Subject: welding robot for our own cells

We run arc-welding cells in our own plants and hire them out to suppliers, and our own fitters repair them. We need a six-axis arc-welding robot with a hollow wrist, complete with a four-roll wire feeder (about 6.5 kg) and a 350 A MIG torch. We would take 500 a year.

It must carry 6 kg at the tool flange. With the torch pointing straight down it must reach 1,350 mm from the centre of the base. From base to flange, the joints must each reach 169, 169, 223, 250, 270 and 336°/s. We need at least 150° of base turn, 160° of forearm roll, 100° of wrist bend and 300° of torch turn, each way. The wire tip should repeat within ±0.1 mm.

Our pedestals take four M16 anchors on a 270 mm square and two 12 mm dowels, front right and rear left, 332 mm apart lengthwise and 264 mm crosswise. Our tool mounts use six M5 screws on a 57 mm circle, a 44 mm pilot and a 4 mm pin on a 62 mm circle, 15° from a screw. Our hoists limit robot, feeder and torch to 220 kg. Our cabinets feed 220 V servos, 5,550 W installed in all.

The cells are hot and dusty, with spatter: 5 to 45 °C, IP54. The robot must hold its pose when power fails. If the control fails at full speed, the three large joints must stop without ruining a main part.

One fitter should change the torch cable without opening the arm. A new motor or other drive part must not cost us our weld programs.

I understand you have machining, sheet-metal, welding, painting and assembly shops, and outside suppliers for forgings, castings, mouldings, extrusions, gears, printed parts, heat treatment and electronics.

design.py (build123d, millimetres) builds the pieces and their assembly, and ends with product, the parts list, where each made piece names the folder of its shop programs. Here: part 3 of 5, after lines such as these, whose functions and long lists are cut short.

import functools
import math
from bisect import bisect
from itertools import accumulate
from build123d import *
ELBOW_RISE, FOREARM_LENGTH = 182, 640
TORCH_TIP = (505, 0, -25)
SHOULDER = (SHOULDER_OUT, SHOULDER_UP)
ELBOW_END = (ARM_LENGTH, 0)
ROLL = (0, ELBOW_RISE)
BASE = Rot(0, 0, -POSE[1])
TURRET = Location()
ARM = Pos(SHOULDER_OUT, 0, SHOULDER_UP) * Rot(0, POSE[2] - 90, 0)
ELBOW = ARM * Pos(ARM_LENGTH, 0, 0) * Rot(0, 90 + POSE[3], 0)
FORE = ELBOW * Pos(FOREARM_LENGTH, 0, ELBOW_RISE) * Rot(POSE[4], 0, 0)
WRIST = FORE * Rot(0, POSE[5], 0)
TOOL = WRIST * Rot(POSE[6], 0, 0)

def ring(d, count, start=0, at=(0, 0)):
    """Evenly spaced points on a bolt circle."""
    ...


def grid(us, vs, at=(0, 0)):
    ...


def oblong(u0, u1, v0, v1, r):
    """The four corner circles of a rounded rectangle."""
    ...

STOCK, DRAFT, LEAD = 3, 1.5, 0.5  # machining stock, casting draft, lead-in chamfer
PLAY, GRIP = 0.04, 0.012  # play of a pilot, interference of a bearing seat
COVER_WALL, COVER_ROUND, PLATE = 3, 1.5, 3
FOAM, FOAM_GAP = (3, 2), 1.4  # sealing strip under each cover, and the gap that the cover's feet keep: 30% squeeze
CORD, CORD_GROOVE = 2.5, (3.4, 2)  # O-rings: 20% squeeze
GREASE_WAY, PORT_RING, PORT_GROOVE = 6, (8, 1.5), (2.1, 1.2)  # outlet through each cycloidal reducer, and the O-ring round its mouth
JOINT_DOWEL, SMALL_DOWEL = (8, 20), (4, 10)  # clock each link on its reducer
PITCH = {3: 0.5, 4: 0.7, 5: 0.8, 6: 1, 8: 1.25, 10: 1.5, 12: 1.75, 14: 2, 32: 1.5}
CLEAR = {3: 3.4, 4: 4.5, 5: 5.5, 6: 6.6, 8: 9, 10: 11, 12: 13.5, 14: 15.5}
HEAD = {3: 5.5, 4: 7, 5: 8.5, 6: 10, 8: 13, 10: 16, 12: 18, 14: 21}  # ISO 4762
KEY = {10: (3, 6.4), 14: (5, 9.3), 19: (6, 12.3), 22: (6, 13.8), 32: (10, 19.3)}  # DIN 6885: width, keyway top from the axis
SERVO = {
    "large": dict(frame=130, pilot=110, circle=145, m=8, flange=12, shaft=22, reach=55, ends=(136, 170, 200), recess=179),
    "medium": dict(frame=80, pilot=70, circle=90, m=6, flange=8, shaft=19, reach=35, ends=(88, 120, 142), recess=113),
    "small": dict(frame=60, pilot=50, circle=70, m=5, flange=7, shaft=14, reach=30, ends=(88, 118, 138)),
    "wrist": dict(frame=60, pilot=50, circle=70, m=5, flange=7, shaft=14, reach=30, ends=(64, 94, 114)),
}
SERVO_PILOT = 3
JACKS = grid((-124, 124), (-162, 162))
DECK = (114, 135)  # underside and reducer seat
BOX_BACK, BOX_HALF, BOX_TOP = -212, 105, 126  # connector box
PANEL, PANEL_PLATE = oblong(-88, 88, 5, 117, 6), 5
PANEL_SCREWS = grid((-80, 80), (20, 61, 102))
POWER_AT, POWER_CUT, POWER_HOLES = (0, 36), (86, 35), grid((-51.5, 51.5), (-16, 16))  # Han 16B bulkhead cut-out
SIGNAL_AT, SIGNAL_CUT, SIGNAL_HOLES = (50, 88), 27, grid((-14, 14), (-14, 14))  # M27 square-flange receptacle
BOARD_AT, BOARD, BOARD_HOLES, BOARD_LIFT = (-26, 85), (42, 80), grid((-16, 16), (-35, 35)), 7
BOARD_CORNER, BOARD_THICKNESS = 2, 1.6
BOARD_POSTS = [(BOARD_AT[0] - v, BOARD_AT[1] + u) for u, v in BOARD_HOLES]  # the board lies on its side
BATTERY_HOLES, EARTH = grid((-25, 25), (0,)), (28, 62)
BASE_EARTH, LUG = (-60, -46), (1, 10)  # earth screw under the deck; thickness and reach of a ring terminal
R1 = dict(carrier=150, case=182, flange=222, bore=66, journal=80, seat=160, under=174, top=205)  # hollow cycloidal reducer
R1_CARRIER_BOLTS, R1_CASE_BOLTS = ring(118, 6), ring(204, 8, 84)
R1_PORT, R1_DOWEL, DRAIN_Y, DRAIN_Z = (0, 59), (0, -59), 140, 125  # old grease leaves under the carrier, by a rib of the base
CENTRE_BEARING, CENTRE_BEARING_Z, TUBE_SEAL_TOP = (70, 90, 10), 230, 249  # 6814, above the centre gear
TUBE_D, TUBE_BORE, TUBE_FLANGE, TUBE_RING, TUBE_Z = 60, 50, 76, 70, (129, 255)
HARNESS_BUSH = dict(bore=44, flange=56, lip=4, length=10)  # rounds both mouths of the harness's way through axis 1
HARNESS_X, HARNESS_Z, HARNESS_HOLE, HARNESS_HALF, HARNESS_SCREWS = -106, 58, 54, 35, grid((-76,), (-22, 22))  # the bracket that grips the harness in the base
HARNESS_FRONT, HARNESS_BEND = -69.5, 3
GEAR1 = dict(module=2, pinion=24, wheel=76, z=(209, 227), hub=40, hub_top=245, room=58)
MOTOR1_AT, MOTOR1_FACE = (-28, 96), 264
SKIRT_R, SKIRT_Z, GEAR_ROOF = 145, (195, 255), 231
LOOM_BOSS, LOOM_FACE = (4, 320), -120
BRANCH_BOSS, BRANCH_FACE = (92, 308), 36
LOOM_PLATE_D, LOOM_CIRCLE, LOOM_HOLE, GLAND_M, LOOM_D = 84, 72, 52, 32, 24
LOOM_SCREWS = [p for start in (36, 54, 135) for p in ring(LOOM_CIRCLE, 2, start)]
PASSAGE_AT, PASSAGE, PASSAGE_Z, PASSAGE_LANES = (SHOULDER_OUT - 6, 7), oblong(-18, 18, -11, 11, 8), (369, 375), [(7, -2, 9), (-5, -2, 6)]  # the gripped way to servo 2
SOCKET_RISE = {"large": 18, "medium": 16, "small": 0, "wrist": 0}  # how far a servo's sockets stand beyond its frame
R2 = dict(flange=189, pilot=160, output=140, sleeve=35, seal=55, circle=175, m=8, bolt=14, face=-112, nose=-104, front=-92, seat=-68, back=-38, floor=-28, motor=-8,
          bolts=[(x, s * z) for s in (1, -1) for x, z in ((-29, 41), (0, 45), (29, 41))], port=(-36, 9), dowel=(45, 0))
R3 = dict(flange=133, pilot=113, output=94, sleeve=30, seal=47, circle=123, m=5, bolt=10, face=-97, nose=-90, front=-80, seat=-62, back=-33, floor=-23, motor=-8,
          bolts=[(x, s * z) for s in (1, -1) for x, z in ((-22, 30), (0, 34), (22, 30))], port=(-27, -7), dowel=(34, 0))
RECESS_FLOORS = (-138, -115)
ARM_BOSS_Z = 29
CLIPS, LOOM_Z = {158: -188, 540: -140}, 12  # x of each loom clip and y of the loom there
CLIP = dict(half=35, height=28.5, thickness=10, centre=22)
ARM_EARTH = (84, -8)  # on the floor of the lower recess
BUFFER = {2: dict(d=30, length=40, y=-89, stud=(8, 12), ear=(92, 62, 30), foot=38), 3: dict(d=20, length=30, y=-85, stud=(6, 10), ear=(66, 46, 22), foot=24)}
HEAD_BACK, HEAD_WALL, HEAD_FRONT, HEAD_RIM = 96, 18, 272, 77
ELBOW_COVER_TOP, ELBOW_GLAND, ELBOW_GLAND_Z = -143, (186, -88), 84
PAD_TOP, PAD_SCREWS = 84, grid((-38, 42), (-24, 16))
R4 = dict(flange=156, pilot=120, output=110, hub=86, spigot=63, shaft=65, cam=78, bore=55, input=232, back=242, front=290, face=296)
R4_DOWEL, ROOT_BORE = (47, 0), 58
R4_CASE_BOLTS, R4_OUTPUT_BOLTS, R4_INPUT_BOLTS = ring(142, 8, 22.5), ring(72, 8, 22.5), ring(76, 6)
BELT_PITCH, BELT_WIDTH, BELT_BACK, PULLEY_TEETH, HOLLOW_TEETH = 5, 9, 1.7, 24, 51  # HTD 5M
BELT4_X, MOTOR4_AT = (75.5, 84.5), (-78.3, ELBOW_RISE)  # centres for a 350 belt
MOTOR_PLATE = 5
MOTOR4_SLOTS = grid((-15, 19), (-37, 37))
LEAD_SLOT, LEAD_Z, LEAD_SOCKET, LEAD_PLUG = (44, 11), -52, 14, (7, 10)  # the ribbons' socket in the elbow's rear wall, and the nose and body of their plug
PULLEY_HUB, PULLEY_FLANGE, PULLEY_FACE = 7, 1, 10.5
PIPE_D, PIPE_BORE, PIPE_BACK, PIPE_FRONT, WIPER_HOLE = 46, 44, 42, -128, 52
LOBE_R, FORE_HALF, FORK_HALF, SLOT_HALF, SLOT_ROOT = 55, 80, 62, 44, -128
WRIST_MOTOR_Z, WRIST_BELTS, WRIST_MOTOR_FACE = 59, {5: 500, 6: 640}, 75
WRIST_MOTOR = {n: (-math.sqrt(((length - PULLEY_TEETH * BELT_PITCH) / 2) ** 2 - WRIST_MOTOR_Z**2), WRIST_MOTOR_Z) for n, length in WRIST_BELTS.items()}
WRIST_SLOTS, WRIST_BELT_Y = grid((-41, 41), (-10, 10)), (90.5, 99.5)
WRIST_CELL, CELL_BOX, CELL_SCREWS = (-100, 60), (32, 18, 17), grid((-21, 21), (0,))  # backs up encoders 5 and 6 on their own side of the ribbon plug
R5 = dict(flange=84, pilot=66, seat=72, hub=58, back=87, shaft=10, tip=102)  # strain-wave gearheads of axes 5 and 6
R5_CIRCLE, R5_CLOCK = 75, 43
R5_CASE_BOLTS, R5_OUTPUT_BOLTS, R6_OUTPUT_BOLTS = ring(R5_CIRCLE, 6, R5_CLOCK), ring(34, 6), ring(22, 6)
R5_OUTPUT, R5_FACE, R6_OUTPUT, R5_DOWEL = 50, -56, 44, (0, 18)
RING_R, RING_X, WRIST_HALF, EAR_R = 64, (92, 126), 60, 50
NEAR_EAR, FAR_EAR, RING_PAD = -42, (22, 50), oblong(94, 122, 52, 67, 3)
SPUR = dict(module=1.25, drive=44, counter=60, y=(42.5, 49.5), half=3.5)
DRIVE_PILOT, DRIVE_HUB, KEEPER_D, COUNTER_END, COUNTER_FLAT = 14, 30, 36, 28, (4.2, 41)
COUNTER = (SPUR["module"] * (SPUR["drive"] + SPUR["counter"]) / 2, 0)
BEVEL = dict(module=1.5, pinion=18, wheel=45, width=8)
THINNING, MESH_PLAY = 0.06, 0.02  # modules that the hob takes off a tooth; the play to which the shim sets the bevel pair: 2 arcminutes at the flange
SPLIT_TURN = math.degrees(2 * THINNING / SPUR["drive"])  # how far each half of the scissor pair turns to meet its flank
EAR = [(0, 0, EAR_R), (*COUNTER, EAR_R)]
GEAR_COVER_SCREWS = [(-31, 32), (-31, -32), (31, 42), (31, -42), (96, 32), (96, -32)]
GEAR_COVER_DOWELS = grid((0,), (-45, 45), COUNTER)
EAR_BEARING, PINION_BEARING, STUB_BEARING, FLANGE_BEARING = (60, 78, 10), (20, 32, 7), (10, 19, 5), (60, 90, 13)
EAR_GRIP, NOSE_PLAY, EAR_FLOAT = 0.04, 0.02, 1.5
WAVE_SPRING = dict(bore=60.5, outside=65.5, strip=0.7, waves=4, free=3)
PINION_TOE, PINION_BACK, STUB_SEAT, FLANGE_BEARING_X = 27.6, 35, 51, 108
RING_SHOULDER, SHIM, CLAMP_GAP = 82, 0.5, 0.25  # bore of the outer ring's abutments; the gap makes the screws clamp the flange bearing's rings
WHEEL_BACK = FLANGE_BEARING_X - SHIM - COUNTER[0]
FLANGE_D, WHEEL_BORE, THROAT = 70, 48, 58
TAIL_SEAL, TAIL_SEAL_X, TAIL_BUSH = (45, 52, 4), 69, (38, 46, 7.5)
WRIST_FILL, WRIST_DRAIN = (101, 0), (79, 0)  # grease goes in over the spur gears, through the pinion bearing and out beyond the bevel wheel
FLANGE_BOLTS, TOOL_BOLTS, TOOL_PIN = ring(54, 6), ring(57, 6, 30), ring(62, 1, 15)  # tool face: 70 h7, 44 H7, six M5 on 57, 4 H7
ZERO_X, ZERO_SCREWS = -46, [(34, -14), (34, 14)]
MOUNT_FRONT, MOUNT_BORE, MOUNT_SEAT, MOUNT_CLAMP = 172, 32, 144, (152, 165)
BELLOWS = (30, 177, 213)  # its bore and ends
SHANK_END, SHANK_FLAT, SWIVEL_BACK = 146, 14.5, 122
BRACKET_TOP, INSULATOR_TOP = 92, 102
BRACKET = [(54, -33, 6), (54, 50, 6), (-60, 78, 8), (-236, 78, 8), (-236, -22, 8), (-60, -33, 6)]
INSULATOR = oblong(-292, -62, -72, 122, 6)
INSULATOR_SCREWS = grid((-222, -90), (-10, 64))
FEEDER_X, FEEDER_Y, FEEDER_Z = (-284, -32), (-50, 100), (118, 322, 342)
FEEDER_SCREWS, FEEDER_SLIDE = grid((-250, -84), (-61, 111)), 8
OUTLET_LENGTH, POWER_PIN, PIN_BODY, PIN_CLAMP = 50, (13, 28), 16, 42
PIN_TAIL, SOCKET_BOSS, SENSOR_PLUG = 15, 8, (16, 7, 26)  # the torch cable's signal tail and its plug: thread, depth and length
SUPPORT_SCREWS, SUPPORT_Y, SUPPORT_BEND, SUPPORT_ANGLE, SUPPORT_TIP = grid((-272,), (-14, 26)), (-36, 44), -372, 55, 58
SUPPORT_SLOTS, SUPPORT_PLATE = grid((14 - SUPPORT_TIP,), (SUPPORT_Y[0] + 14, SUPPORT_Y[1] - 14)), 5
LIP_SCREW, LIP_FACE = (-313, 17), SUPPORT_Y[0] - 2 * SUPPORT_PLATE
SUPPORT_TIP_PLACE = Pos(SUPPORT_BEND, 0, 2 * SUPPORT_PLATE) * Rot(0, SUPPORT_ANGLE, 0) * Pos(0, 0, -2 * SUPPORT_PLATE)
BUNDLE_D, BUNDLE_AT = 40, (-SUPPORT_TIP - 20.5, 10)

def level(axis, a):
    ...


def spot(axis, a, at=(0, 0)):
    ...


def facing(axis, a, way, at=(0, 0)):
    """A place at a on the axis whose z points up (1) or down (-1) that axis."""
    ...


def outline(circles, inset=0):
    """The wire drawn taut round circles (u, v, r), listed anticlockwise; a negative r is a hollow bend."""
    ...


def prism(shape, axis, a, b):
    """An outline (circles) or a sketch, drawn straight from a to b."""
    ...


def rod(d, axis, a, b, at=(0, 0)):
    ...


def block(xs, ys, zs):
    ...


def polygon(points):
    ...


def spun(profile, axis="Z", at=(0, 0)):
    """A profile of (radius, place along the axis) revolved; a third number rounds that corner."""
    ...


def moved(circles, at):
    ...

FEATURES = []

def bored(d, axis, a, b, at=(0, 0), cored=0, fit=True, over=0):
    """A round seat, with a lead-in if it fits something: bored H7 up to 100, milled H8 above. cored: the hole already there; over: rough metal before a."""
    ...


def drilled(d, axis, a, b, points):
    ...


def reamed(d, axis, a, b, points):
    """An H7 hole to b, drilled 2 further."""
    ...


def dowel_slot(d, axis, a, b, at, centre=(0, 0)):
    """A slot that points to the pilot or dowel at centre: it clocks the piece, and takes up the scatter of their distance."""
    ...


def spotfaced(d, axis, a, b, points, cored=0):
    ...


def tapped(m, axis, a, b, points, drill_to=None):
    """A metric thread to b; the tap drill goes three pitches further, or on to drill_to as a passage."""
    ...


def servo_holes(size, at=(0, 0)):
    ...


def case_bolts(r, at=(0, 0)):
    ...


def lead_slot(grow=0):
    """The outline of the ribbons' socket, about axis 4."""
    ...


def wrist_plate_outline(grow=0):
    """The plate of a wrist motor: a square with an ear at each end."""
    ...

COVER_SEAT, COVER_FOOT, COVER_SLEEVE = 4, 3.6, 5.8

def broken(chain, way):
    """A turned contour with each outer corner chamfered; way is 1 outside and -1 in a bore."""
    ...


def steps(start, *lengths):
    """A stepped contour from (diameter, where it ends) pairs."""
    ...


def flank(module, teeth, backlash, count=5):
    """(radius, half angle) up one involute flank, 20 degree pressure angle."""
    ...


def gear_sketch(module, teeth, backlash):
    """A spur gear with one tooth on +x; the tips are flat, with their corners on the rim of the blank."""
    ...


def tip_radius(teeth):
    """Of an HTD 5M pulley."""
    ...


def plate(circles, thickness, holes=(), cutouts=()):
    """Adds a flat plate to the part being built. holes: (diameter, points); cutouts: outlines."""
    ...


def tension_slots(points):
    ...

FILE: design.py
def make_loom_plate():
    with BuildPart() as lid:
        plate([(0, 0, LOOM_PLATE_D / 2)], PLATE, [(GLAND_M + 0.5, [(0, 0)]), (CLEAR[4], LOOM_SCREWS)])
    return lid.part


def make_roll_motor_plate():
    with BuildPart() as carrier:
        plate(oblong(-30, 30, -43, 43, 9), MOTOR_PLATE, [(SERVO["small"]["pilot"] + 0.3, [(0, 0)])], tension_slots(MOTOR4_SLOTS))
        tapped(5, "Z", MOTOR_PLATE, -2, servo_holes("small"))
    return carrier.part


def make_wrist_motor_plate():
    with BuildPart() as carrier:
        plate(wrist_plate_outline(), MOTOR_PLATE, [(SERVO["wrist"]["pilot"] + 0.3, [(0, 0)])], tension_slots(WRIST_SLOTS))
        tapped(5, "Z", MOTOR_PLATE, -2, servo_holes("wrist"))
    return carrier.part


def make_bevel_shim():
    """Sets the backlash of the bevel pair: the fitter takes another gauge of strip as needed."""
    with BuildPart() as shim:
        plate([(0, 0, 34)], SHIM, [(WHEEL_BORE + 0.2, [(0, 0)]), (CLEAR[3], FLANGE_BOLTS)])
    return shim.part


def make_gear_keeper():
    """Keeps the scissor gear on the drive gear's hub."""
    with BuildPart() as keeper:
        plate([(0, 0, KEEPER_D / 2)], PLATE, [(CLEAR[4], R6_OUTPUT_BOLTS)])
    return keeper.part


def make_loom_clip():
    """The loom snaps into it inside the upper arm."""
    c = CLIP
    with BuildPart() as clip:
        plate(oblong(-c["half"], c["half"], 0, c["height"], 2), c["thickness"], [(LOOM_D - 0.4, [(LOOM_Z, c["centre"])])])
        tapped(4, "Y", 0, 12, grid((-ARM_BOSS_Z, ARM_BOSS_Z), (c["thickness"] / 2,)))
    return clip.part


def make_zero_block():
    """A rest for a straightedge, which finds the zero of axis 5 nearly enough for the gauge pin to enter."""
    with BuildPart() as mark:
        plate(oblong(26, 43, -22, 22, 3), 5, [(CLEAR[4], ZERO_SCREWS)])
    return mark.part


def make_feeder_bracket():
    thickness = BRACKET_TOP - PAD_TOP
    with BuildPart() as bracket:
        plate(BRACKET, thickness, [(CLEAR[8], PAD_SCREWS)], [oblong(-204, -108, 4, 50, 16)])
        tapped(6, "Z", thickness, -2, INSULATOR_SCREWS)
    return bracket.part


def make_insulator():
    thickness = INSULATOR_TOP - BRACKET_TOP
    with BuildPart() as board:
        plate(INSULATOR, thickness)
        drilled(CLEAR[6], "Z", thickness, -0.5, INSULATOR_SCREWS + FEEDER_SCREWS + SUPPORT_SCREWS)
    return board.part


def make_gear_cover():
    """Closes the spur gears in the far ear and carries their outer bearings; z = 0 is its outside."""
    thickness = WRIST_HALF - FAR_EAR[1]
    stub = WRIST_HALF - STUB_SEAT - STUB_BEARING[2]
    with BuildPart() as cover:
        plate(EAR, thickness)
        bored(EAR_BEARING[1] - EAR_GRIP, "Z", thickness, -0.2)
        bored(STUB_BEARING[1], "Z", thickness, stub, COUNTER)
        spotfaced(16, "Z", stub, stub - 1, [COUNTER])
        reamed(SMALL_DOWEL[0], "Z", thickness, thickness - 4.5, GEAR_COVER_DOWELS[:1])
        dowel_slot(SMALL_DOWEL[0], "Z", thickness, thickness - 4.5, GEAR_COVER_DOWELS[1], GEAR_COVER_DOWELS[0])
        drilled(CLEAR[4], "Z", 0, thickness + 0.5, GEAR_COVER_SCREWS)
        spotfaced(8, "Z", 0, 4.5, GEAR_COVER_SCREWS)
        tapped(6, "Z", 0, thickness + 2, [WRIST_FILL], drill_to=thickness + 2)
    return cover.part


def make_bundle_support():
    """A strip with a stiffening lip and a raised tip, to which the supply bundle is tied."""
    near, far = SUPPORT_Y
    t, r, front, lip, lip_x, slot = SUPPORT_PLATE, SUPPORT_PLATE, -258, 26, (-366, -296), (7, 5.5)
    with BuildPart() as support:
        with BuildSketch():
            with Locations(((SUPPORT_BEND + front) / 2, (near + far) / 2)):
                Rectangle(front - SUPPORT_BEND, far - near)
            with Locations(*SUPPORT_SCREWS):
                Circle(CLEAR[6] / 2, mode=Mode.SUBTRACT)
        extrude(amount=t)
        revolve(polygon([(SUPPORT_BEND, near, 0), (SUPPORT_BEND, far, 0), (SUPPORT_BEND, far, t), (SUPPORT_BEND, near, t)]), Axis((SUPPORT_BEND, 0, r + t), (0, 1, 0)), SUPPORT_ANGLE)
        with BuildSketch(Plane(SUPPORT_TIP_PLACE)):
            with Locations((-SUPPORT_TIP / 2, (near + far) / 2)):
                Rectangle(SUPPORT_TIP, far - near)
            with Locations(*SUPPORT_SLOTS):
                SlotCenterToCenter(*slot, mode=Mode.SUBTRACT)
        extrude(amount=t)
        revolve(polygon([(lip_x[0], near, 0), (lip_x[1], near, 0), (lip_x[1], near, t), (lip_x[0], near, t)]), Axis((0, near, r + t), (-1, 0, 0)), 90)
        add(block(lip_x, (LIP_FACE, LIP_FACE + t), (r + t, lip)))
        tapped(5, "Y", LIP_FACE, LIP_FACE + t + 2, [LIP_SCREW])
    FEATURES.append(dict(kind="sizes", front=front, lip=lip, lip_x=lip_x, radius=r, slot=slot))
    return support.part


def make_harness_bracket():
    """Hangs under the deck, on z = 0, and holds the harness's grip well ahead of its bend into axis 1."""
    t, r, half, drop = PLATE, HARNESS_BEND, HARNESS_HALF, HARNESS_Z - DECK[0]
    bend = HARNESS_X + t + r
    with BuildPart() as bracket:
        with BuildSketch():
            with Locations(((bend + HARNESS_FRONT) / 2, 0)):
                Rectangle(HARNESS_FRONT - bend, 2 * half)
            with Locations(*HARNESS_SCREWS):
                Circle(CLEAR[4] / 2, mode=Mode.SUBTRACT)
        extrude(amount=-t)
        revolve(polygon([(bend, -half, 0), (bend, half, 0), (bend, half, -t), (bend, -half, -t)]), Axis((bend, 0, -t - r), (0, -1, 0)), 90)
        with BuildSketch(level("X", HARNESS_X)):
            with Locations((0, (drop - t - r) / 2)):
                Rectangle(2 * half, -drop - t - r)
            with Locations((0, drop)):
                Circle(half)
                Circle(HARNESS_HOLE / 2, mode=Mode.SUBTRACT)
        extrude(amount=t)
    return bracket.part


def make_battery_board():
    """Shares the backup cell among encoders 1 to 4."""
    with BuildPart() as board:
        plate(oblong(-BOARD[0] / 2, BOARD[0] / 2, -BOARD[1] / 2, BOARD[1] / 2, BOARD_CORNER), BOARD_THICKNESS, [(3.2, BOARD_HOLES)])
    return board.part


# ================================================================ bought: fasteners, bearings, seals
def hexagon(across, a, b):
    return prism(polygon(ring(across / math.cos(math.pi / 6), 6)), "Z", a, b)

@functools.cache
def make_screw(m, length):
    """ISO 4762."""
    r, key = HEAD[m] / 2, {3: 2.5, 4: 3, 5: 4, 6: 5, 8: 6, 10: 8, 12: 10, 14: 12}[m]
    with BuildPart() as screw:
        add(spun([(0, -length), (m / 2 - 0.4, -length), (m / 2, 0.4 - length), (m / 2, 0), (r, 0), (r, 0.9 * m), (r - 0.1 * m, m), (0, m)]))
        add(hexagon(key, 0.45 * m, m), mode=Mode.SUBTRACT)
    return screw.part


@functools.cache
def make_set_screw(m, length):
    """ISO 4026."""
    with BuildPart() as screw:
        add(spun([(0, -length), (m / 2 - 0.45, -length), (m / 2, 0.45 - length), (m / 2, 0), (0, 0)]))
        add(hexagon(m / 2, -2, 0), mode=Mode.SUBTRACT)
    return screw.part


def make_nut(m, across, height, crown=0):
    """ISO 4035, or ISO 7040 with the crown of its nylon insert."""
    with BuildPart() as nut:
        add(hexagon(across, 0, height))
        if crown:
            add(spun([(0, height), (0.47 * across, height), (0.4 * across, height + crown), (0, height + crown)]))
        add(rod(m, "Z", 0, height + crown), mode=Mode.SUBTRACT)
    return nut.part


def make_ring_terminal():
    thickness, reach = LUG
    with BuildPart() as lug:
        add(prism([(0, 0, 4.5), (reach, 0, 2)], "Z", 0, thickness))
        add(block((6, reach + 2), (-2, 2), (0, 4)))
        holes(4.3, 0, thickness, [(0, 0)])
    return lug.part


def make_sleeve(bore, outside, length):
    with BuildPart() as sleeve:
        with BuildSketch():
            Circle(outside / 2)
            if bore:
                Circle(bore / 2, mode=Mode.SUBTRACT)
        extrude(amount=length)
    return sleeve.part


def raceway(bore, outside, width, play):
    """The inner ring's outside with its groove."""
    r, deep = bore / 2 + (outside - bore) * 0.16 + play, (outside - bore) * 0.04
    return [(r, 0.3), (r, 0.3 * width), (r - deep, 0.4 * width), (r - deep, 0.6 * width), (r, 0.7 * width), (r, width - 0.3)]


def make_inner_ring(bore, outside, width):
    race = raceway(bore, outside, width, 0)
    with BuildPart() as inner:
        add(spun([(bore / 2, 0), (race[0][0], 0), *race[1:-1], (race[0][0], width), (bore / 2, width)]))
    return inner.part


def make_outer_ring(bore, outside, width):
    """With its rolling elements and seals."""
    lip = outside / 2 - (outside - bore) * 0.16
    with BuildPart() as outer:
        add(spun([(lip, 0.3), (lip, 0), (outside / 2, 0), (outside / 2, width), (lip, width), (lip, width - 0.3), *raceway(bore, outside, width, 0.02)[::-1]]))
    return outer.part


def make_lip_seal(shaft, outside, width):
    """DIN 3760, with its allowance for the press fit; its open side, toward the grease, is +z."""
    r, big = shaft / 2, outside / 2 + 0.15
    with BuildPart() as seal:
        add(spun([(r + 1, 0), (big, 0), (big, width), (big - 1.8, width), (big - 1.8, 2), (r + 2.6, 2), (r + 2.2, width - 1.5), (r - 0.2, width - 1.5), (r - 0.2, width - 2.5), (r + 1, 2)]))
    return seal.part


def make_tail_seal():
    """A narrow seal with a grease lip toward +z and a dust lip behind it."""
    shaft, outside, width = TAIL_SEAL
    r, big = shaft / 2, outside / 2 + 0.1
    with BuildPart() as seal:
        add(spun([(r - 0.1, 0.1), (r + 1, 0), (big, 0), (big, width), (big - 1.2, width), (big - 1.2, 1.4), (r + 1.5, 1.4), (r + 0.6, width - 0.4), (r - 0.2, width - 0.7), (r - 0.2, width - 1.1), (r + 0.7, 1.1), (r - 0.1, 0.5)]))
    return seal.part


def make_wave_spring():
    """Drawn 0.2 into each of the faces that it presses."""
    w, count = WAVE_SPRING, 12 * WAVE_SPRING["waves"]
    swing, middle = (EAR_FLOAT - w["strip"]) / 2 + 0.2, (EAR_FLOAT - w["strip"]) / 2
    rims = [Edge.make_spline([Vector(x, y, middle + swing * math.cos(w["waves"] * math.tau * k / count)) for k, (x, y) in enumerate(ring(d, count))], periodic=True) for d in (w["bore"], w["outside"])]
    with BuildPart() as spring:
        add(Solid.extrude(Face.make_surface_from_curves(*rims), (0, 0, w["strip"])))
    return spring.part


def make_o_ring(bore, cord=CORD):
    with BuildPart() as seal:
        Torus((bore + cord) / 2, cord / 2)
    return seal.part


def make_cover_sleeve():
    with BuildPart() as sleeve:
        revolved(steps(0, (2 * COVER_FOOT, FOAM_GAP), (COVER_SLEEVE, COVER_SEAT)), steps(0, (4.3, COVER_SEAT)))
    return sleeve.part


def make_buffer(n):
    """Bonded to a steel disc with a stud."""
    r, length, (m, stud) = BUFFER[n]["d"] / 2, BUFFER[n]["length"], BUFFER[n]["stud"]
    with BuildPart() as buffer:
        add(spun([(0, -stud), (m / 2, -stud), (m / 2, 0), (r, 0), (r, length, 2), (0, length)]))
    return buffer.part


def make_foam_strip(circles, inset, screws):
    """Stuck round a cover's rim, and pushed aside by its sleeves; drawn as thick as it is before the cover squeezes it."""
    with BuildPart() as strip:
        extrude(Face(outline(circles, inset), [outline(circles, inset + FOAM[0])]), amount=FOAM[1], dir=(0, 0, 1))
        for screw in screws:
            holes(2 * COVER_FOOT, 0, FOAM[1], [screw])
    return strip.part


def make_grommet(hole, length, lanes):
    """Its flange lies on z = 0; lanes: x, y and d of its holes."""
    r = round(0.513 * hole, 1)
    with BuildPart() as grommet:
        add(spun([(0, -length), (r, -length), (r, 0), (r + 2.5, 0), (r + 2.5, 2.5), (0, 2.5)]))
        for x, y, d in lanes:
            holes(d + 0.1, -length, 2.5, [(x, y)])
    return grommet.part


def make_pipe_wiper():
    """Its flange lies on z = 0. The body stands clear of the guide pipe, which turns in a thin lip."""
    r, body, seat = PIPE_D / 2, PIPE_D / 2 + 1, WIPER_HOLE / 2 + 0.15
    lip = [(body + 1, 2.5), (body + 0.7, -0.5), (r + 0.1, 2.5), (r - 0.5, 2.2), (body, -1)]
    with BuildPart() as wiper:
        add(spun([(body, -COVER_WALL), (seat, -COVER_WALL), (seat, 0), (seat + 3, 0), (seat + 3, 2.5), *lip]))
    return wiper.part


def make_ribbon_socket():
    """Ends the loom's cores to servos 5 and 6; its rubber jacket grips in the slot."""
    with BuildPart() as socket:
        add(prism(lead_slot(0.15), "Z", 0, LEAD_SOCKET))
        add(prism(lead_slot(-2.2), "Z", 0, LEAD_PLUG[0] + 0.5), mode=Mode.SUBTRACT)
    return socket.part


def make_ribbon_plug():
    """Takes both ribbons and grips them."""
    nose, body = LEAD_PLUG
    with BuildPart() as plug:
        add(prism(lead_slot(-1), "Z", -body, 0))
        add(prism(lead_slot(-2.1), "Z", 0, nose))
    return plug.part


def make_flange_bush():
    """Stands still behind the flange's tail, and takes the torch cable's rub when the wrist bends."""
    bore, outside, length = TAIL_BUSH
    with BuildPart() as bush:
        add(spun([(bore / 2, 0, 3), (outside / 2 + 0.3, 0), (outside / 2 + 0.3, length), (bore / 2, length, 1)]))
    return bush.part


def make_bundle_tie():
    """Over the bundle, through both slots of the support's tip, and across its front; its tail stands off from the head."""
    band, width = 1.8, 4.8
    (x, near), (_, far) = SUPPORT_SLOTS
    circles = [(x, near, 0.4), (x, far, 0.4), (*BUNDLE_AT, BUNDLE_D / 2 + 0.1)]
    head, side = ring(BUNDLE_D + 9, 1, 240, BUNDLE_AT)[0]
    with BuildPart() as tie:
        extrude(Face(outline(circles, -band), [outline(circles)]), amount=width, dir=(0, 0, -1))
        add(block((x - 1, x + 3), (near + 2, far - 2), (-width, 0)), mode=Mode.SUBTRACT)
        add([block((x - width / 2, x + width / 2), (y - 1.5, y + 1.5), (-width, SUPPORT_PLATE + band)) for y in (near, far)])
        add(block((x - width / 2, x + width / 2), (near, far), (SUPPORT_PLATE, SUPPORT_PLATE + band)))
        add(block((head - 4, head + 4), (side - 5, side + 3), (-width - 1, 1)))
        add(prism(polygon([(head, -width), (head, 0), (head - 60, -58), (head - 60, -58 - width)]), "Y", side - 3, side - 3 + band))
    return tie.part


def make_harness_bush():
    """Its flange lies on z = 0."""
    b = HARNESS_BUSH
    with BuildPart() as bush:
        add(spun([(b["bore"] / 2, -b["length"], 2), (TUBE_BORE / 2 - LEAD, -b["length"]), (TUBE_BORE / 2 + 0.04, 2 - b["length"]), (TUBE_BORE / 2 + 0.04, 0), (b["flange"] / 2, 0), (b["flange"] / 2, b["lip"], 1), (b["bore"] / 2, b["lip"], 4.5)]))
    return bush.part


def make_passage_grip():
    """A slit rubber plug, drawn into the cored hole that it is pressed in."""
    with BuildPart() as grip:
        add(prism([(u, v, r + 0.7) for u, v, r in PASSAGE], "Z", *PASSAGE_Z))
        for x, y, d in PASSAGE_LANES:
            holes(d + 0.1, *PASSAGE_Z, [(x, y)])
    return grip.part


def make_gland(lanes):
    """With its seal closed on the cables."""
    with BuildPart() as gland:
        add(spun([(12.8, -11), (GLAND_M / 2, -11), (GLAND_M / 2, 0), (19, 0), (19, 20), (20.5, 20), (20, 30), (16, 34), (0, 34), (0, 24), (12.8, 24)]))
        for x, y, d in lanes:
            holes(d + 0.1, 24, 34, [(x, y)])
        add([hexagon(40, a, b).cut(rod(30, "Z", a, b)) for a, b in ((0, 6), (10, 23))])
    return gland.part


def make_gland_nut():
    with BuildPart() as nut:
        add(hexagon(40, 0, 6))
        Hole(GLAND_M / 2)
    return nut.part


def make_grease_nipple():
    """DIN 71412 A."""
    with BuildPart() as nipple:
        add(spun([(0, -6), (3, -6), (3, 3), (2.2, 6), (3.2, 8), (2, 11), (0, 11)]))
        add(hexagon(9, 0, 4))
    return nipple.part


def make_belt(teeth, far_teeth, centres):
    """HTD 5M."""
    circles = [(0, 0, tip_radius(teeth) + 0.02), (centres, 0, tip_radius(far_teeth) + 0.02)]
    with BuildPart() as belt:
        extrude(Face(outline(circles, -BELT_BACK), [outline(circles)]), amount=BELT_WIDTH, dir=(0, 0, 1))
    return belt.part


# ================================================================ bought: servos (flange face on z = 0, shaft up)
def servo_section(s):
    """The square frame with its corners cut back for the screws."""
    half = s["frame"] / 2
    square = Face(outline(oblong(-half, half, -half, half, 0.27 * s["frame"])))
    return square.cut(*(Face(outline([(*p, HEAD[s["m"]] / 2 + 1)])) for p in ring(s["circle"], 4, 45))).face()


@functools.cache
def make_stator(size):
    s = SERVO[size]
    half, end = s["frame"] / 2, -s["ends"][0]
    with BuildPart() as stator:
        add(prism(oblong(-half, half, -half, half, 0.1 * s["frame"]), "Z", -s["flange"], 0))
        add(prism(servo_section(s), "Z", end, -s["flange"]))
        add(rod(s["pilot"] - PLAY, "Z", 0, SERVO_PILOT))
        add([rod(s["shaft"] + 3 + PLAY, "Z", end, SERVO_PILOT), rod(half + 1, "Z", end + 9, -s["flange"] - 7)], mode=Mode.SUBTRACT)
        add([rod(CLEAR[s["m"]], "Z", -s["flange"], 0, p) for p in servo_holes(size)], mode=Mode.SUBTRACT)
    return stator.part


@functools.cache
def make_rotor(size):
    """Shaft with its key, magnet core, brake disc and encoder stub."""
    s = SERVO[size]
    stator, brake, encoder = (-z for z in s["ends"])
    journal, (width, top) = s["shaft"] + 3, KEY[s["shaft"]]
    with BuildPart() as rotor:
        add(spun([(0, encoder + 10), *steps(encoder + 10, (8, stator - 12), (0.6 * s["frame"], stator - 8), (journal, stator + 10), (s["frame"] / 2, -s["flange"] - 8), (journal, SERVO_PILOT), (s["shaft"] - 0.01, s["reach"])), (0, s["reach"])]))
        add(block((0, top - 0.3), (0.01 - width / 2, width / 2 - 0.01), (SERVO_PILOT + 4, s["reach"] - 1)))
        add(rod(5 if s["shaft"] < 19 else 6, "Z", s["reach"] - 14, s["reach"]), mode=Mode.SUBTRACT)
    return rotor.part


@functools.cache
def make_brake(size):
    s = SERVO[size]
    stator, end, _ = (-z for z in s["ends"])
    with BuildPart() as brake:
        add(prism(servo_section(s), "Z", end, stator))
        add([rod(9, "Z", end, stator), rod(0.6 * s["frame"] + 2, "Z", stator - 12.3, stator - 7.7), rod(s["shaft"] + 5, "Z", stator - 8, stator)], mode=Mode.SUBTRACT)
    return brake.part


def servo_socket(size, way):
    """Top of the power (-1) or encoder (1) socket; those of the wrist servos stand on the end."""
    s = SERVO[size]
    if size == "wrist":
        return (0, way * 10, -s["ends"][2] - 10)
    return (way * 11, s["frame"] / 2 + SOCKET_RISE[size], -(s["ends"][1] + s["ends"][2]) / 2)


@functools.cache
def make_encoder(size):
    """The end cap with the absolute encoder and both keyed sockets."""
    s = SERVO[size]
    _, brake, end = (-z for z in s["ends"])
    with BuildPart() as encoder:
        add(spun([(4.5, brake), (0.38 * s["frame"], brake), (0.37 * s["frame"], end, 3), (0, end), (0, end + 9), (4.5, end + 9)]))
        for x, y, z in (servo_socket(size, -1), servo_socket(size, 1)):
            add(prism(oblong(x - 8, x + 8, y - 6, y + 6, 2), "Z", end, z) if size == "wrist" else prism(oblong(x - 8, x + 8, z - 8, z + 8, 2), "Y", 10, y))
    return encoder.part


# ================================================================ bought: reducers
def holes(d, a, b, points):
    add([rod(d, "Z", a, b, p) for p in points], mode=Mode.SUBTRACT)


def threads(m, a, b, points):
    return [{"male": False, "d": m, "pitch": PITCH[m], "from": [*p, a], "to": [*p, b]} for p in points]


def revolved(outer, inner):
    add(spun([*outer, *inner[::-1]]))


def face_groove(bore, groove, z, at=(0, 0)):
    add(spun([(bore / 2 + u, z + v) for u, v in ((0, 0), (groove[0], 0), groove, (0, groove[1]))], "Z", at), mode=Mode.SUBTRACT)


def ported(face, back, port, dowel):
    """The grease outlet and the dowel hole in a cycloidal reducer's face."""
    holes(GREASE_WAY, face, back, [port])
    face_groove(PORT_RING[0], PORT_GROOVE, face, port)
    holes(JOINT_DOWEL[0], face, face + JOINT_DOWEL[1] / 2, [dowel])


R1_GROOVE = (198, 201.4)


def make_base_reducer_case():
    r, (low, high) = R1, R1_GROOVE
    with BuildPart() as case:
        revolved(steps(143, (r["case"], r["under"]), (r["flange"], SKIRT_Z[0]), (r["case"] - PLAY, low), (r["case"] - 4, high), (r["case"] - PLAY, r["top"])),
                 steps(143, (r["carrier"] + PLAY, 155), (r["carrier"] + 12.1, 193), (r["carrier"] + PLAY, r["top"])))
        holes(CLEAR[10], r["under"], SKIRT_Z[0], R1_CASE_BOLTS)
    return case.part


def make_base_reducer_carrier():
    r = R1
    with BuildPart() as carrier:
        revolved(steps(DECK[1], (r["carrier"] - PLAY, 155.05), (r["carrier"] + 12, 192.95), (r["carrier"] - PLAY, r["top"])), broken(steps(DECK[1], (r["bore"], r["seat"]), (r["journal"] + 0.05, r["top"])), -1))
        holes(12, DECK[1], DECK[1] + 24, R1_CARRIER_BOLTS)
        ported(DECK[1], r["top"], R1_PORT, R1_DOWEL)
    return carrier.part


def make_centre_gear():
    """It comes loose with the reducer and drops into the bearing there; a bearing in the turret holds it down."""
    g, top = GEAR1, CENTRE_BEARING_Z + CENTRE_BEARING[2]
    with BuildPart() as gear:
        extrude(Plane.XY.offset(g["z"][0]) * gear_sketch(g["module"], g["wheel"], THINNING * g["module"]), amount=g["z"][1] - g["z"][0], dir=(0, 0, 1))
        add(rod(R1["journal"], "Z", R1["seat"] + 0.05, g["z"][0]))
        add([rod(CENTRE_BEARING[0] + 6, "Z", g["z"][1], CENTRE_BEARING_Z), rod(CENTRE_BEARING[0] + GRIP, "Z", CENTRE_BEARING_Z, top)])
        holes(TUBE_D + 2, g["z"][1], top, [(0, 0)])
        holes(R1["bore"], 160, g["z"][1], [(0, 0)])
    return gear.part


def make_cycloid_case(r):
    """Pin ring with the main bearings' outer races; z runs as y does in the robot."""
    with BuildPart() as case:
        revolved(steps(r["nose"] + 2, (r["pilot"], r["front"]), (r["flange"], r["seat"]), (r["pilot"] - PLAY, r["seat"] + 4), (r["pilot"] - 4, r["seat"] + 7.4), (r["pilot"] - PLAY, r["back"])),
                 steps(r["nose"] + 2, (r["output"] + PLAY, r["front"]), (r["output"] + 6.1, r["back"] - 8), (r["output"] + PLAY, r["back"])))
        holes(CLEAR[r["m"]], r["front"], r["seat"], case_bolts(r))
    return case.part


def face_ring(r):
    """Bore of the O-ring in the output's face, inside its screws."""
    return r["sleeve"] + 4


def make_cycloid_output(r):
    """Carrier with its cranks and discs."""
    with BuildPart() as output:
        revolved(steps(r["face"], (r["output"] - PLAY, r["front"] + 0.05), (r["output"] + 6, r["back"] - 8.05), (r["output"] - PLAY, r["back"])), steps(r["face"], (r["sleeve"] + 0.5, r["back"])))
        holes(r["bolt"], r["face"], r["face"] + 2 * r["bolt"], r["bolts"])
        face_groove(face_ring(r), CORD_GROOVE, r["face"])
        ported(r["face"], r["back"], *((x, -z) for x, z in (r["port"], r["dowel"])))
    return output.part


def input_seat(r, size):
    """Where the sealing washer of the input gear's screw bears."""
    return r["motor"] - SERVO[size]["reach"] - 14


def make_input_gear(r, size):
    """Keyed on the motor shaft and drawn up by one screw."""
    s = SERVO[size]
    width, top = KEY[s["shaft"]]
    mouth, floor = r["motor"] - SERVO_PILOT - 0.5, r["motor"] - s["reach"]
    with BuildPart() as gear:
        revolved(steps(r["nose"] + 4, (r["sleeve"] - 6, floor - 6), (r["sleeve"], mouth)), steps(r["nose"] + 4, (11, input_seat(r, size)), (CLEAR[6], floor), (s["shaft"], mouth)))
        add(block((0, top), (-width / 2, width / 2), (floor, mouth)), mode=Mode.SUBTRACT)
    return gear.part


def make_roll_reducer_case():
    r = R4
    with BuildPart() as case:
        revolved(steps(r["back"], (r["pilot"] - PLAY, HEAD_FRONT - 7.4), (r["pilot"] - 4, HEAD_FRONT - 4), (r["pilot"] - PLAY, HEAD_FRONT), (r["flange"], r["front"] - 4), (r["flange"] - 6, r["front"])),
                 steps(r["back"], (r["shaft"] + PLAY, 246), (r["shaft"] + 10.1, 256), (r["shaft"] + PLAY, 262), (r["output"] + PLAY, 276), (r["output"] + 8.1, 286), (r["output"] + PLAY, r["front"])))
        holes(CLEAR[5], HEAD_FRONT, r["front"], R4_CASE_BOLTS)
        holes(9.5, HEAD_FRONT + 12, r["front"], R4_CASE_BOLTS)
    return case.part


def make_roll_reducer_output():
    r = R4
    with BuildPart() as output:
        revolved(steps(262.5, (r["output"] - PLAY, 276.05), (r["output"] + 8, 285.95), (r["output"] - PLAY, r["face"])), steps(262.5, (r["cam"] + 1, 278), (r["bore"], r["face"])))
        holes(6, r["face"] - 14, r["face"], R4_OUTPUT_BOLTS)
        holes(SMALL_DOWEL[0], r["face"] - SMALL_DOWEL[1] / 2, r["face"], [R4_DOWEL])
    return output.part


def make_roll_wave_generator():
    """The collar is the unit's own locating bearing, which takes the cam's thrust both ways."""
    r = R4
    with BuildPart() as generator:
        revolved(steps(r["input"], (r["hub"], r["back"] - 1), (r["shaft"], 246.05), (r["shaft"] + 10, 255.95), (r["shaft"], 263), (r["cam"], 277.5)), steps(r["input"], (r["spigot"], r["input"] + 4), (r["bore"], 277.5)))
        holes(4, r["input"], r["back"] - 1, R4_INPUT_BOLTS)
    return generator.part


def make_gearhead_case(output, nose):
    """Circular spline and crossed-roller bearing; z is the distance from the forearm's middle."""
    r = R5
    start, shoulder, journal = (FAR_EAR[1], WRIST_HALF + EAR_FLOAT, EAR_BEARING[0] - NOSE_PLAY) if nose else (FORK_HALF, FORK_HALF, 0)
    front = [(journal / 2 - LEAD, start), (journal / 2, start + 2 * LEAD), (journal / 2, shoulder)] if nose else []
    with BuildPart() as case:
        revolved(front + steps(shoulder, (r["pilot"] - PLAY, r["seat"]), (r["flange"], FORE_HALF), (r["hub"], r["back"])), steps(start, (output + PLAY, 65), (output + 6.1, 71), (output + PLAY, 77), (14 + PLAY, r["back"])))
        holes(CLEAR[4], r["seat"], FORE_HALF, ring(R5_CIRCLE, 6))
    return case.part


def make_gearhead_output(d, face, m, bolts, pilot):
    with BuildPart() as output:
        add(spun([(0, face), *steps(face, (d - PLAY, 65.05), (d + 6, 70.95), (d - PLAY, 76.5)), (16, 76.5), (16, 69), (0, 69)]))
        if pilot:
            add(rod(pilot - 0.02, "Z", face - 2 * SPUR["half"] + 0.5, face))
        else:
            holes(SMALL_DOWEL[0], face, face + SMALL_DOWEL[1] / 2, [R5_DOWEL])
        holes(m, face, face + 11, bolts)
    return output.part


def make_gearhead_input():
    width, top = KEY[R5["shaft"]]
    shoulder = WRIST_BELT_Y[0] - 0.5
    with BuildPart() as generator:
        add(spun([(0, 69.5), *steps(69.5, (31, 76.9), (14, shoulder), (R5["shaft"] - 0.01, R5["tip"])), (0, R5["tip"])]))
        add(block((0, top - 0.3), (0.01 - width / 2, width / 2 - 0.01), (shoulder + 1, R5["tip"] - 1)))
    return generator.part


def bevel_teeth(teeth, mate, phase, back):
    """Adds straight bevel teeth and their cone, apex at the origin, to the part being built."""
    m, cone = BEVEL["module"], math.atan2(teeth, mate)
    distance, pitch = m * teeth / 2 / math.sin(cone), m * teeth / 2 / math.cos(cone)
    inner = 1 - BEVEL["width"] / distance
    on_cone = lambda r: (r * math.cos(cone), distance * math.cos(cone) - (r - pitch) * math.sin(cone))
    side = flank(m, teeth / math.cos(cone), MESH_PLAY / 2, 4)
    side = [(side[0][0] - 0.5, side[1][1]), *side[1:]]
    corners = [(*on_cone(r * math.cos(h)), way * r * math.sin(h)) for way in (-1, 1) for r, h in side[::-way]]
    wires = [Wire.make_polygon([Vector(x, y, z) * f for x, z, y in corners]) for f in (inner + 0.006, 0.994)]
    tooth = Solid.make_loft(wires, ruled=True)
    r, z = on_cone(pitch - 1.25 * m)
    add(spun([(0, z * inner), (r * inner, z * inner), (r, z), (r, back), (0, back)]))
    add([Rot(0, 0, phase + 360 * k / teeth) * tooth for k in range(teeth)], clean=False)


def make_bevel_pinion():
    """Its toe is faced off to clear the tail seal's seat: 6.6 of tooth remain, 470 MPa at the peak torque."""
    flat, flat_end = COUNTER_FLAT
    end = PINION_BACK + PINION_BEARING[2]
    with BuildPart() as pinion:
        bevel_teeth(BEVEL["pinion"], BEVEL["wheel"], -180 / SPUR["counter"], PINION_BACK)
        add(rod(PINION_BEARING[0] + GRIP, "Z", PINION_BACK, end), clean=False)
        add(rod(PINION_BEARING[1], "Z", 20, PINION_TOE), mode=Mode.SUBTRACT, clean=False)
        add(rod(STUB_BEARING[0] + 0.02, "Z", 20, end).cut(block((flat + 0.02, 6), (-5, 5), (20, flat_end - 0.2))), mode=Mode.SUBTRACT, clean=False)
    return pinion.part


def make_bevel_wheel():
    back = WHEEL_BACK
    with BuildPart() as wheel:
        bevel_teeth(BEVEL["wheel"], BEVEL["pinion"], 180 / BEVEL["wheel"], back)
        bore = spun([(0, 0), (WHEEL_BORE / 2, 0), (WHEEL_BORE / 2, back - LEAD / 2), (WHEEL_BORE / 2 + LEAD / 2, back), (0, back)])
        add([bore, *(rod(3, "Z", back - 13, back, p) for p in FLANGE_BOLTS)], mode=Mode.SUBTRACT, clean=False)
    return wheel.part


# ================================================================ bought: electrics and welding gear
def make_power_socket():
    """Bulkhead housing with its insert and two locking stirrups; z = 0 on the panel."""
    w, h = POWER_CUT
    with BuildPart() as socket:
        add(prism(oblong(-56.5, 56.5, -21.5, 21.5, 4), "Z", 0, 4))
        add(prism(oblong(-46.5, 46.5, -21, 21, 4), "Z", 4, 28))
        add(prism(oblong(1 - w / 2, w / 2 - 1, 1 - h / 2, h / 2 - 1, 2), "Z", -16, 0))
        for way in (1, -1):
            add([rod(7, "Y", -28.5, 28.5, (way * 28, 12)), rod(8, "Y", -26, 26, (way * 60, 38))])
            add([prism([(way * 28, 12, 6), (way * 60, 38, 5)], "Y", y, y + 3) for y in (-27, 24)])
        add(prism(oblong(-41, 41, -16, 16, 2), "Z", 16, 28), mode=Mode.SUBTRACT)
        holes(2.5, 8, 16, grid(range(-27, 28, 6), (-9, -3, 3, 9)))
        holes(CLEAR[4], 0, 4, POWER_HOLES)
    return socket.part


def make_encoder_socket():
    """Round and keyed, so that the power plug cannot meet it; z = 0 on the panel."""
    with BuildPart() as socket:
        add(prism(oblong(-18, 18, -18, 18, 4), "Z", 0, 3))
        add([rod(SIGNAL_CUT - 1, "Z", -16, 0), rod(SIGNAL_CUT, "Z", 3, 24)])
        holes(22, 12, 24, [(0, 0)])
        add(block((-1, 1), (9.5, 12), (12, 24)))
        holes(CLEAR[3], 0, 3, SIGNAL_HOLES)
    return socket.part


def make_battery_box():
    with BuildPart() as box:
        add(prism(oblong(-30, 30, -11, 11, 3), "Z", 0, 3))
        add(prism(oblong(-19, 19, -19, 19, 6), "Z", 0, 58))
        add(rod(30, "Z", 58, 62))
        holes(CLEAR[4], 0, 3, BATTERY_HOLES)
    return box.part


def make_wrist_battery():
    """For a 1/2 AA cell."""
    long, wide, high = CELL_BOX
    with BuildPart() as holder:
        add(prism([(*p, 5) for p in CELL_SCREWS], "Z", 0, 2.5))
        add(prism(oblong(-long / 2, long / 2, -wide / 2, wide / 2, 2), "Z", 0, high))
        holes(CLEAR[3], 0, 2.5, CELL_SCREWS)
    return holder.part


FEEDER_PORTS = {"current": (10, 190), "gas": (20, 286), "wire": (-24, 232), "control": (-20, 150)}  # on its rear face
FEEDER_SOCKET = (62, 262)


def make_wire_feeder():
    (back, front), (near, far), (floor, eave, top) = FEEDER_X, FEEDER_Y, FEEDER_Z
    with BuildPart() as feeder:
        add(prism(polygon([(near, floor), (far, floor), (far, eave), (far - 36, top), (near + 36, top), (near, eave)]), "X", back, front))
        for side, out in ((near, -1), (far, 1)):  # foot rails
            add([block((back + 14, front - 36), (side - out * 6, side + out * 19), (INSULATOR_TOP, INSULATOR_TOP + 3)), block((back + 14, front - 36), (side - out * 6, side - out * 3), (INSULATOR_TOP, floor))])
            add([prism([(x - 8, floor - 7, 2.5), (x + 8, floor - 7, 2.5)], "Y", side, side - out * 7) for x in (-254, -181, -147, -84)], mode=Mode.SUBTRACT)
        add([prism([(x + way * FEEDER_SLIDE, y, CLEAR[6] / 2) for way in (-1, 1)], "Z", INSULATOR_TOP, INSULATOR_TOP + 3) for x, y in FEEDER_SCREWS], mode=Mode.SUBTRACT)  # slots set the torch cable's slack
        door = prism(polygon([(near - 1, floor + 3), (near + 1, floor + 3), (near + 1, eave - 1), (near + 36, top - 1), (near + 52, top - 1), (near + 52, top + 1), (near - 1, top + 1)]), "X", back + 2, front - 2)
        add(door.cut(block((back + 3, front - 3), (near - 2, near + 51), (floor + 4, top + 2))), mode=Mode.SUBTRACT)  # the door's seam
        for x in (-225, -105):  # lid hinges
            add(block((x - 22, x + 22), (near + 34, near + 70), (top - 2, top + 4)))
            add([rod(12, "X", x + k - 6.5, x + k + 6.5, (near + 52, top + 8)) for k in (-15, 0, 15)])
            add([rod(7, "Z", top + 4, top + 8, p) for p in grid((x - 14, x, x + 14), (near + 39, near + 65))])
        add([rod(6, "Z", top, top + 8, p) for p in grid((back + 8, front - 8), (near + 44, far - 44))])
        add(rod(20, "X", front - 12, front, ROLL), mode=Mode.SUBTRACT)
        add(block((-172, -144), (near - 3, near), (134, 174)))  # door latch
        add(block((-167, -149), (near - 3, near - 1), (146, 169)), mode=Mode.SUBTRACT)
        add([rod(d, "X", front, front + long, at) for d, long, at in ((20, SOCKET_BOSS, FEEDER_SOCKET), (SENSOR_PLUG[0], SOCKET_BOSS + SENSOR_PLUG[1], FEEDER_SOCKET), (12, 9, (30, 208)), (7, 3, (near + 14, 205)), (7, 3, (near + 14, 128)), (7, 3, (far - 14, 128)), (10, 2, (43, 147)))])
        add([rod(d, "X", back - 12, back, at) for d, at in zip((28, 20, 14, 14), FEEDER_PORTS.values())])
    return feeder.part


def make_feeder_outlet():
    """Takes the torch cable's power pin, which a side screw clamps."""
    d, deep = POWER_PIN
    with BuildPart() as outlet:
        add(spun([(0, -10), (10, -10), (10, 0), (17, 0), (17, 4), (11, 6), (11, 34), (13, 34), (13, OUTLET_LENGTH), (0, OUTLET_LENGTH)]))
        holes(d + PLAY, OUTLET_LENGTH - deep - 1, OUTLET_LENGTH, [(0, 0)])
        add(rod(6, "Y", 0, 14, (0, PIN_CLAMP)), mode=Mode.SUBTRACT)
    return outlet.part


def make_power_pin():
    """The torch cable's rear end, where its two sensor cores leave as a tail; it draws forward through guide pipe and wrist."""
    d, deep = POWER_PIN
    with BuildPart() as pin:
        add(spun([(0, -deep), (d / 2 - 1, -deep), (d / 2, 1 - deep), (d / 2, 0), (11, 0), (11, PIN_BODY), (0, PIN_BODY)]))
        add(rod(9, "Y", 8, PIN_TAIL, (0, PIN_BODY / 2)))
    return pin.part


def make_sensor_plug():
    """Keyed, with a screw ring; z = 0 on the shoulder of the feeder's socket."""
    m, deep, length = SENSOR_PLUG
    with BuildPart() as plug:
        add(spun([(m / 2, 0), (m / 2 + 2, 0), (m / 2 + 2, deep + 2), (m / 2 - 1, deep + 3), (m / 2 - 1, length - 8), (4.5, length), (0, length), (0, deep + 0.5), (m / 2, deep + 0.5)]))
    return plug.part


def swivel_stem(play=0):
    return spun([(0, SHANK_END - 1), *steps(SHANK_END - 1, (14 + play, SHANK_END + 8 - play), (18 + play, SHANK_END + 14 + play)), (0, SHANK_END + 14 + play)])


def make_torch_swivel():
    """Rotary union for current, gas and wire, with two slip rings for the shock sensor: it stays with the cable while axis 6 turns the torch."""
    with BuildPart() as swivel:
        add(spun([(0, SWIVEL_BACK), (11, SWIVEL_BACK), (14, SWIVEL_BACK + 8), (14, SHANK_END - 0.5), (0, SHANK_END - 0.5)]))
        add(swivel_stem())
    return swivel.part


def make_shock_sensor():
    """With its keyed steel shank, side strap, neck clamp and the plug of its lead."""
    x, (key, key_top), (waist, start, end) = MOUNT_FRONT, KEY[MOUNT_BORE], BELLOWS
    with BuildPart() as sensor:
        add(spun([(0, SHANK_END), (MOUNT_BORE / 2 - 0.02, SHANK_END), (MOUNT_BORE / 2 - 0.02, x), (21, x), (21, start), *steps(start, (waist, end)), (23, end), (25, 216), (25, 252), (27.5, 254), (27.5, 300, 6), (17, 326), (15, 334), (0, 334)]))
        add(block((-12, 12), (-33, -24), (x + 1, 240)))
        add(block((12, key_top - 0.3), (0.01 - key / 2, key / 2 - 0.01), (SHANK_END + 2, x - 2)))
        add([block((-MOUNT_BORE, -SHANK_FLAT), (-9, 9), (SHANK_END + 2, x - 2)), swivel_stem(PLAY)], mode=Mode.SUBTRACT)
        add(prism(oblong(-17, 17, -19, 13, 5), "Z", 332, 372))
        add([rod(12, "X", -29, -20, (0, 238)), rod(9, "Y", -26, -15, (-6, 360)), rod(13, "Z", 262, 308, (-14, -36)), block((-16, -10), (-34, -20), (280, 288))])
    return sensor.part


def make_sensor_bellows():
    waist, start, end = BELLOWS
    with BuildPart() as bellows:
        revolved([(r, start + (end - start) * k / 12) for k, r in enumerate((20, 17) * 6 + (20,))], steps(start, (waist, end)))
    return bellows.part


def make_torch_neck():
    """Swan neck with gas nozzle."""
    bend, tip = Vector(0, -4, 420), Vector(0, TORCH_TIP[2], TORCH_TIP[0])
    way = (tip - bend).normalized()
    with BuildPart() as neck:
        add([rod(18, "Z", 372, bend.Z, (0, bend.Y)), Solid.make_sphere(9.2).moved(Location(bend))])
        add(Plane(bend, z_dir=way) * spun([(0, 0), (9, 0), (9, 22), (11, 24), (11, 58), (7.5, 76), (0.6, 76), (0.6, (tip - bend).length), (0, (tip - bend).length)]))
    return neck.part


# ================================================================ where everything sits
def on(frame, axis, a, way=None, at=(0, 0), turn=0):
    """A place on a link; without way, (u, v) keep their sense, as a plate needs."""
    return frame * (facing(axis, a, way, at) if way else Pos(spot(axis, 0, at)) * Location(level(axis, a))) * Rot(0, 0, turn)


def each(body, frame, axis, a, way, points):
    return [(body, on(frame, axis, a, way, p)) for p in points]


def bearing_to(a, b):
    return math.degrees(math.atan2(b[1] - a[1], b[0] - a[0]))


MESH1 = bearing_to((0, 0), MOTOR1_AT)
PINION1 = on(TURRET, "Z", GEAR1["z"][0], 1, MOTOR1_AT, MESH1 + 180 + 180 / GEAR1["pinion"])
SERVO_SIZE = {1: "large", 2: "large", 3: "medium", 4: "small", 5: "wrist", 6: "wrist"}
SERVO_LINK = {1: "turret", 2: "turret", 3: "elbow", 4: "elbow", 5: "forearm", 6: "forearm"}
SIDE = {5: -1, 6: 1}
MOTOR = {1: on(TURRET, "Z", MOTOR1_FACE, -1, MOTOR1_AT, -90), 2: on(TURRET, "Y", R2["motor"], -1, SHOULDER, 180), 3: on(ELBOW, "Y", R3["motor"], -1, turn=-90), 4: on(ELBOW, "X", HEAD_BACK, -1, MOTOR4_AT),
         **{n: on(FORE, "Y", way * WRIST_MOTOR_FACE, way, WRIST_MOTOR[n], 90 - 90 * way) for n, way in SIDE.items()}}
ROTOR = {**MOTOR, 1: PINION1 * Pos(0, 0, SERVO["large"]["reach"]) * Rot(180, 0, 0)}
PULLEY = {4: on(ELBOW, "X", BELT4_X[0] - 1 - PULLEY_HUB - PULLEY_FLANGE, 1, MOTOR4_AT), **{n: MOTOR[n] * Pos(0, 0, WRIST_BELT_Y[0] - 0.5 - PULLEY_FLANGE - PULLEY_HUB - WRIST_MOTOR_FACE) for n in SIDE}}
GEARHEAD = {n: on(FORE, "Y", 0, way, turn=-way * R5_CLOCK) for n, way in SIDE.items()}
GEARHEAD_PULLEY = {n: GEARHEAD[n] * Pos(0, 0, WRIST_BELT_Y[0]) for n in SIDE}
J2, J2_OUT, J3, J3_OUT = on(TURRET, "Y", 0, 1, SHOULDER), on(ARM, "Y", 0, 1), on(ELBOW, "Y", 0, 1), on(ARM, "Y", 0, 1, ELBOW_END)

J4, J4_OUT = on(ELBOW, "X", 0, at=ROLL), on(FORE, "X", -FOREARM_LENGTH)
J6, SPURS, COUNTER_SHAFT = on(TOOL, "X", 0), on(WRIST, "Y", 0, 1), on(WRIST, "Y", 0, 1, COUNTER, 180 / SPUR["counter"])
PANEL_FACE = BOX_BACK - PANEL_PLATE
BOARD_FACE = BOX_BACK + BOARD_LIFT
LOOM_PORTS = [on(TURRET, "Y", LOOM_FACE, -1, LOOM_BOSS), on(TURRET, "Y", BRANCH_FACE, 1, BRANCH_BOSS)]
ELBOW_PORT = on(ELBOW, "Z", ELBOW_GLAND_Z, -1, ELBOW_GLAND)
RADIAL = lambda r, z, way=1: facing("X", way * r, way, (0, z))
SEAL_SEAT = lambda r: facing("Z", r["motor"] - SERVO_PILOT - 1, -1)  # open toward the reducer
RING_SEAT = lambda r: Pos(0, 0, r["seat"] + 5.7)
EARTH_LUGS = [("base", on(BASE, "X", BOX_BACK, 1, EARTH)), ("base", on(BASE, "Z", DECK[0], -1, BASE_EARTH)), ("upper arm", on(ARM, "Y", RECESS_FLOORS[0], -1, ARM_EARTH))]
OUTPUTS = [(R2, (0, 0)), (R3, ELBOW_END)]
OUTLET = on(ELBOW, "X", FEEDER_X[1], at=ROLL)
DRIVE_GEAR = SPURS * Rot(0, 0, SPLIT_TURN)
SUPPORT_TIP_FRAME = ELBOW * Pos(0, 0, INSULATOR_TOP) * SUPPORT_TIP_PLACE
CLIP_PLACES = [ARM * Location(Plane((x + CLIP["thickness"] / 2, y - CLIP["centre"], 0), x_dir=(0, 0, 1), z_dir=(-1, 0, 0))) for x, y in CLIPS.items()]

# Socket cap screws, class 12.9, zinc-flake coated; those that have no lock nut and hold no plastic cover, and all set screws, are fitted with thread locker.
# Thread, length and (body, place of the head's underside)
SCREWS = {
    "Levelling screw": (12, 30, each("base", BASE, "Z", 30, 1, JACKS)),
    "Carrier screw": (12, 40, each("base", BASE, "Z", DECK[0], -1, R1_CARRIER_BOLTS)),
    "Harness screw": (4, 10, each("base", BASE, "Z", DECK[0] - PLATE, -1, HARNESS_SCREWS)),
    "Panel screw": (5, 12, each("base", BASE, "X", PANEL_FACE, -1, PANEL_SCREWS)),
    "Socket screw": (4, 8, each("base", BASE, "X", PANEL_FACE - 4, -1, moved(POWER_HOLES, POWER_AT))),
    "Encoder socket screw": (3, 8, each("base", BASE, "X", PANEL_FACE - 3, -1, moved(SIGNAL_HOLES, SIGNAL_AT))),
    "Battery screw": (4, 8, each("base", BASE, "X", PANEL_FACE - 3, -1, moved(BATTERY_HOLES, BOARD_AT))),
    "Earth screw": (4, 6, [(link, lug * Pos(0, 0, LUG[0])) for link, lug in EARTH_LUGS[:2]]),
    "Arm earth screw": (4, 8, [(link, lug * Pos(0, 0, LUG[0])) for link, lug in EARTH_LUGS[2:]]),
    "Board screw": (3, 8, each("base", BASE, "X", BOARD_FACE + BOARD_THICKNESS, 1, BOARD_POSTS)),
    "Reducer 1 screw": (10, 40, each("turret", TURRET, "Z", R1["under"], -1, R1_CASE_BOLTS)),
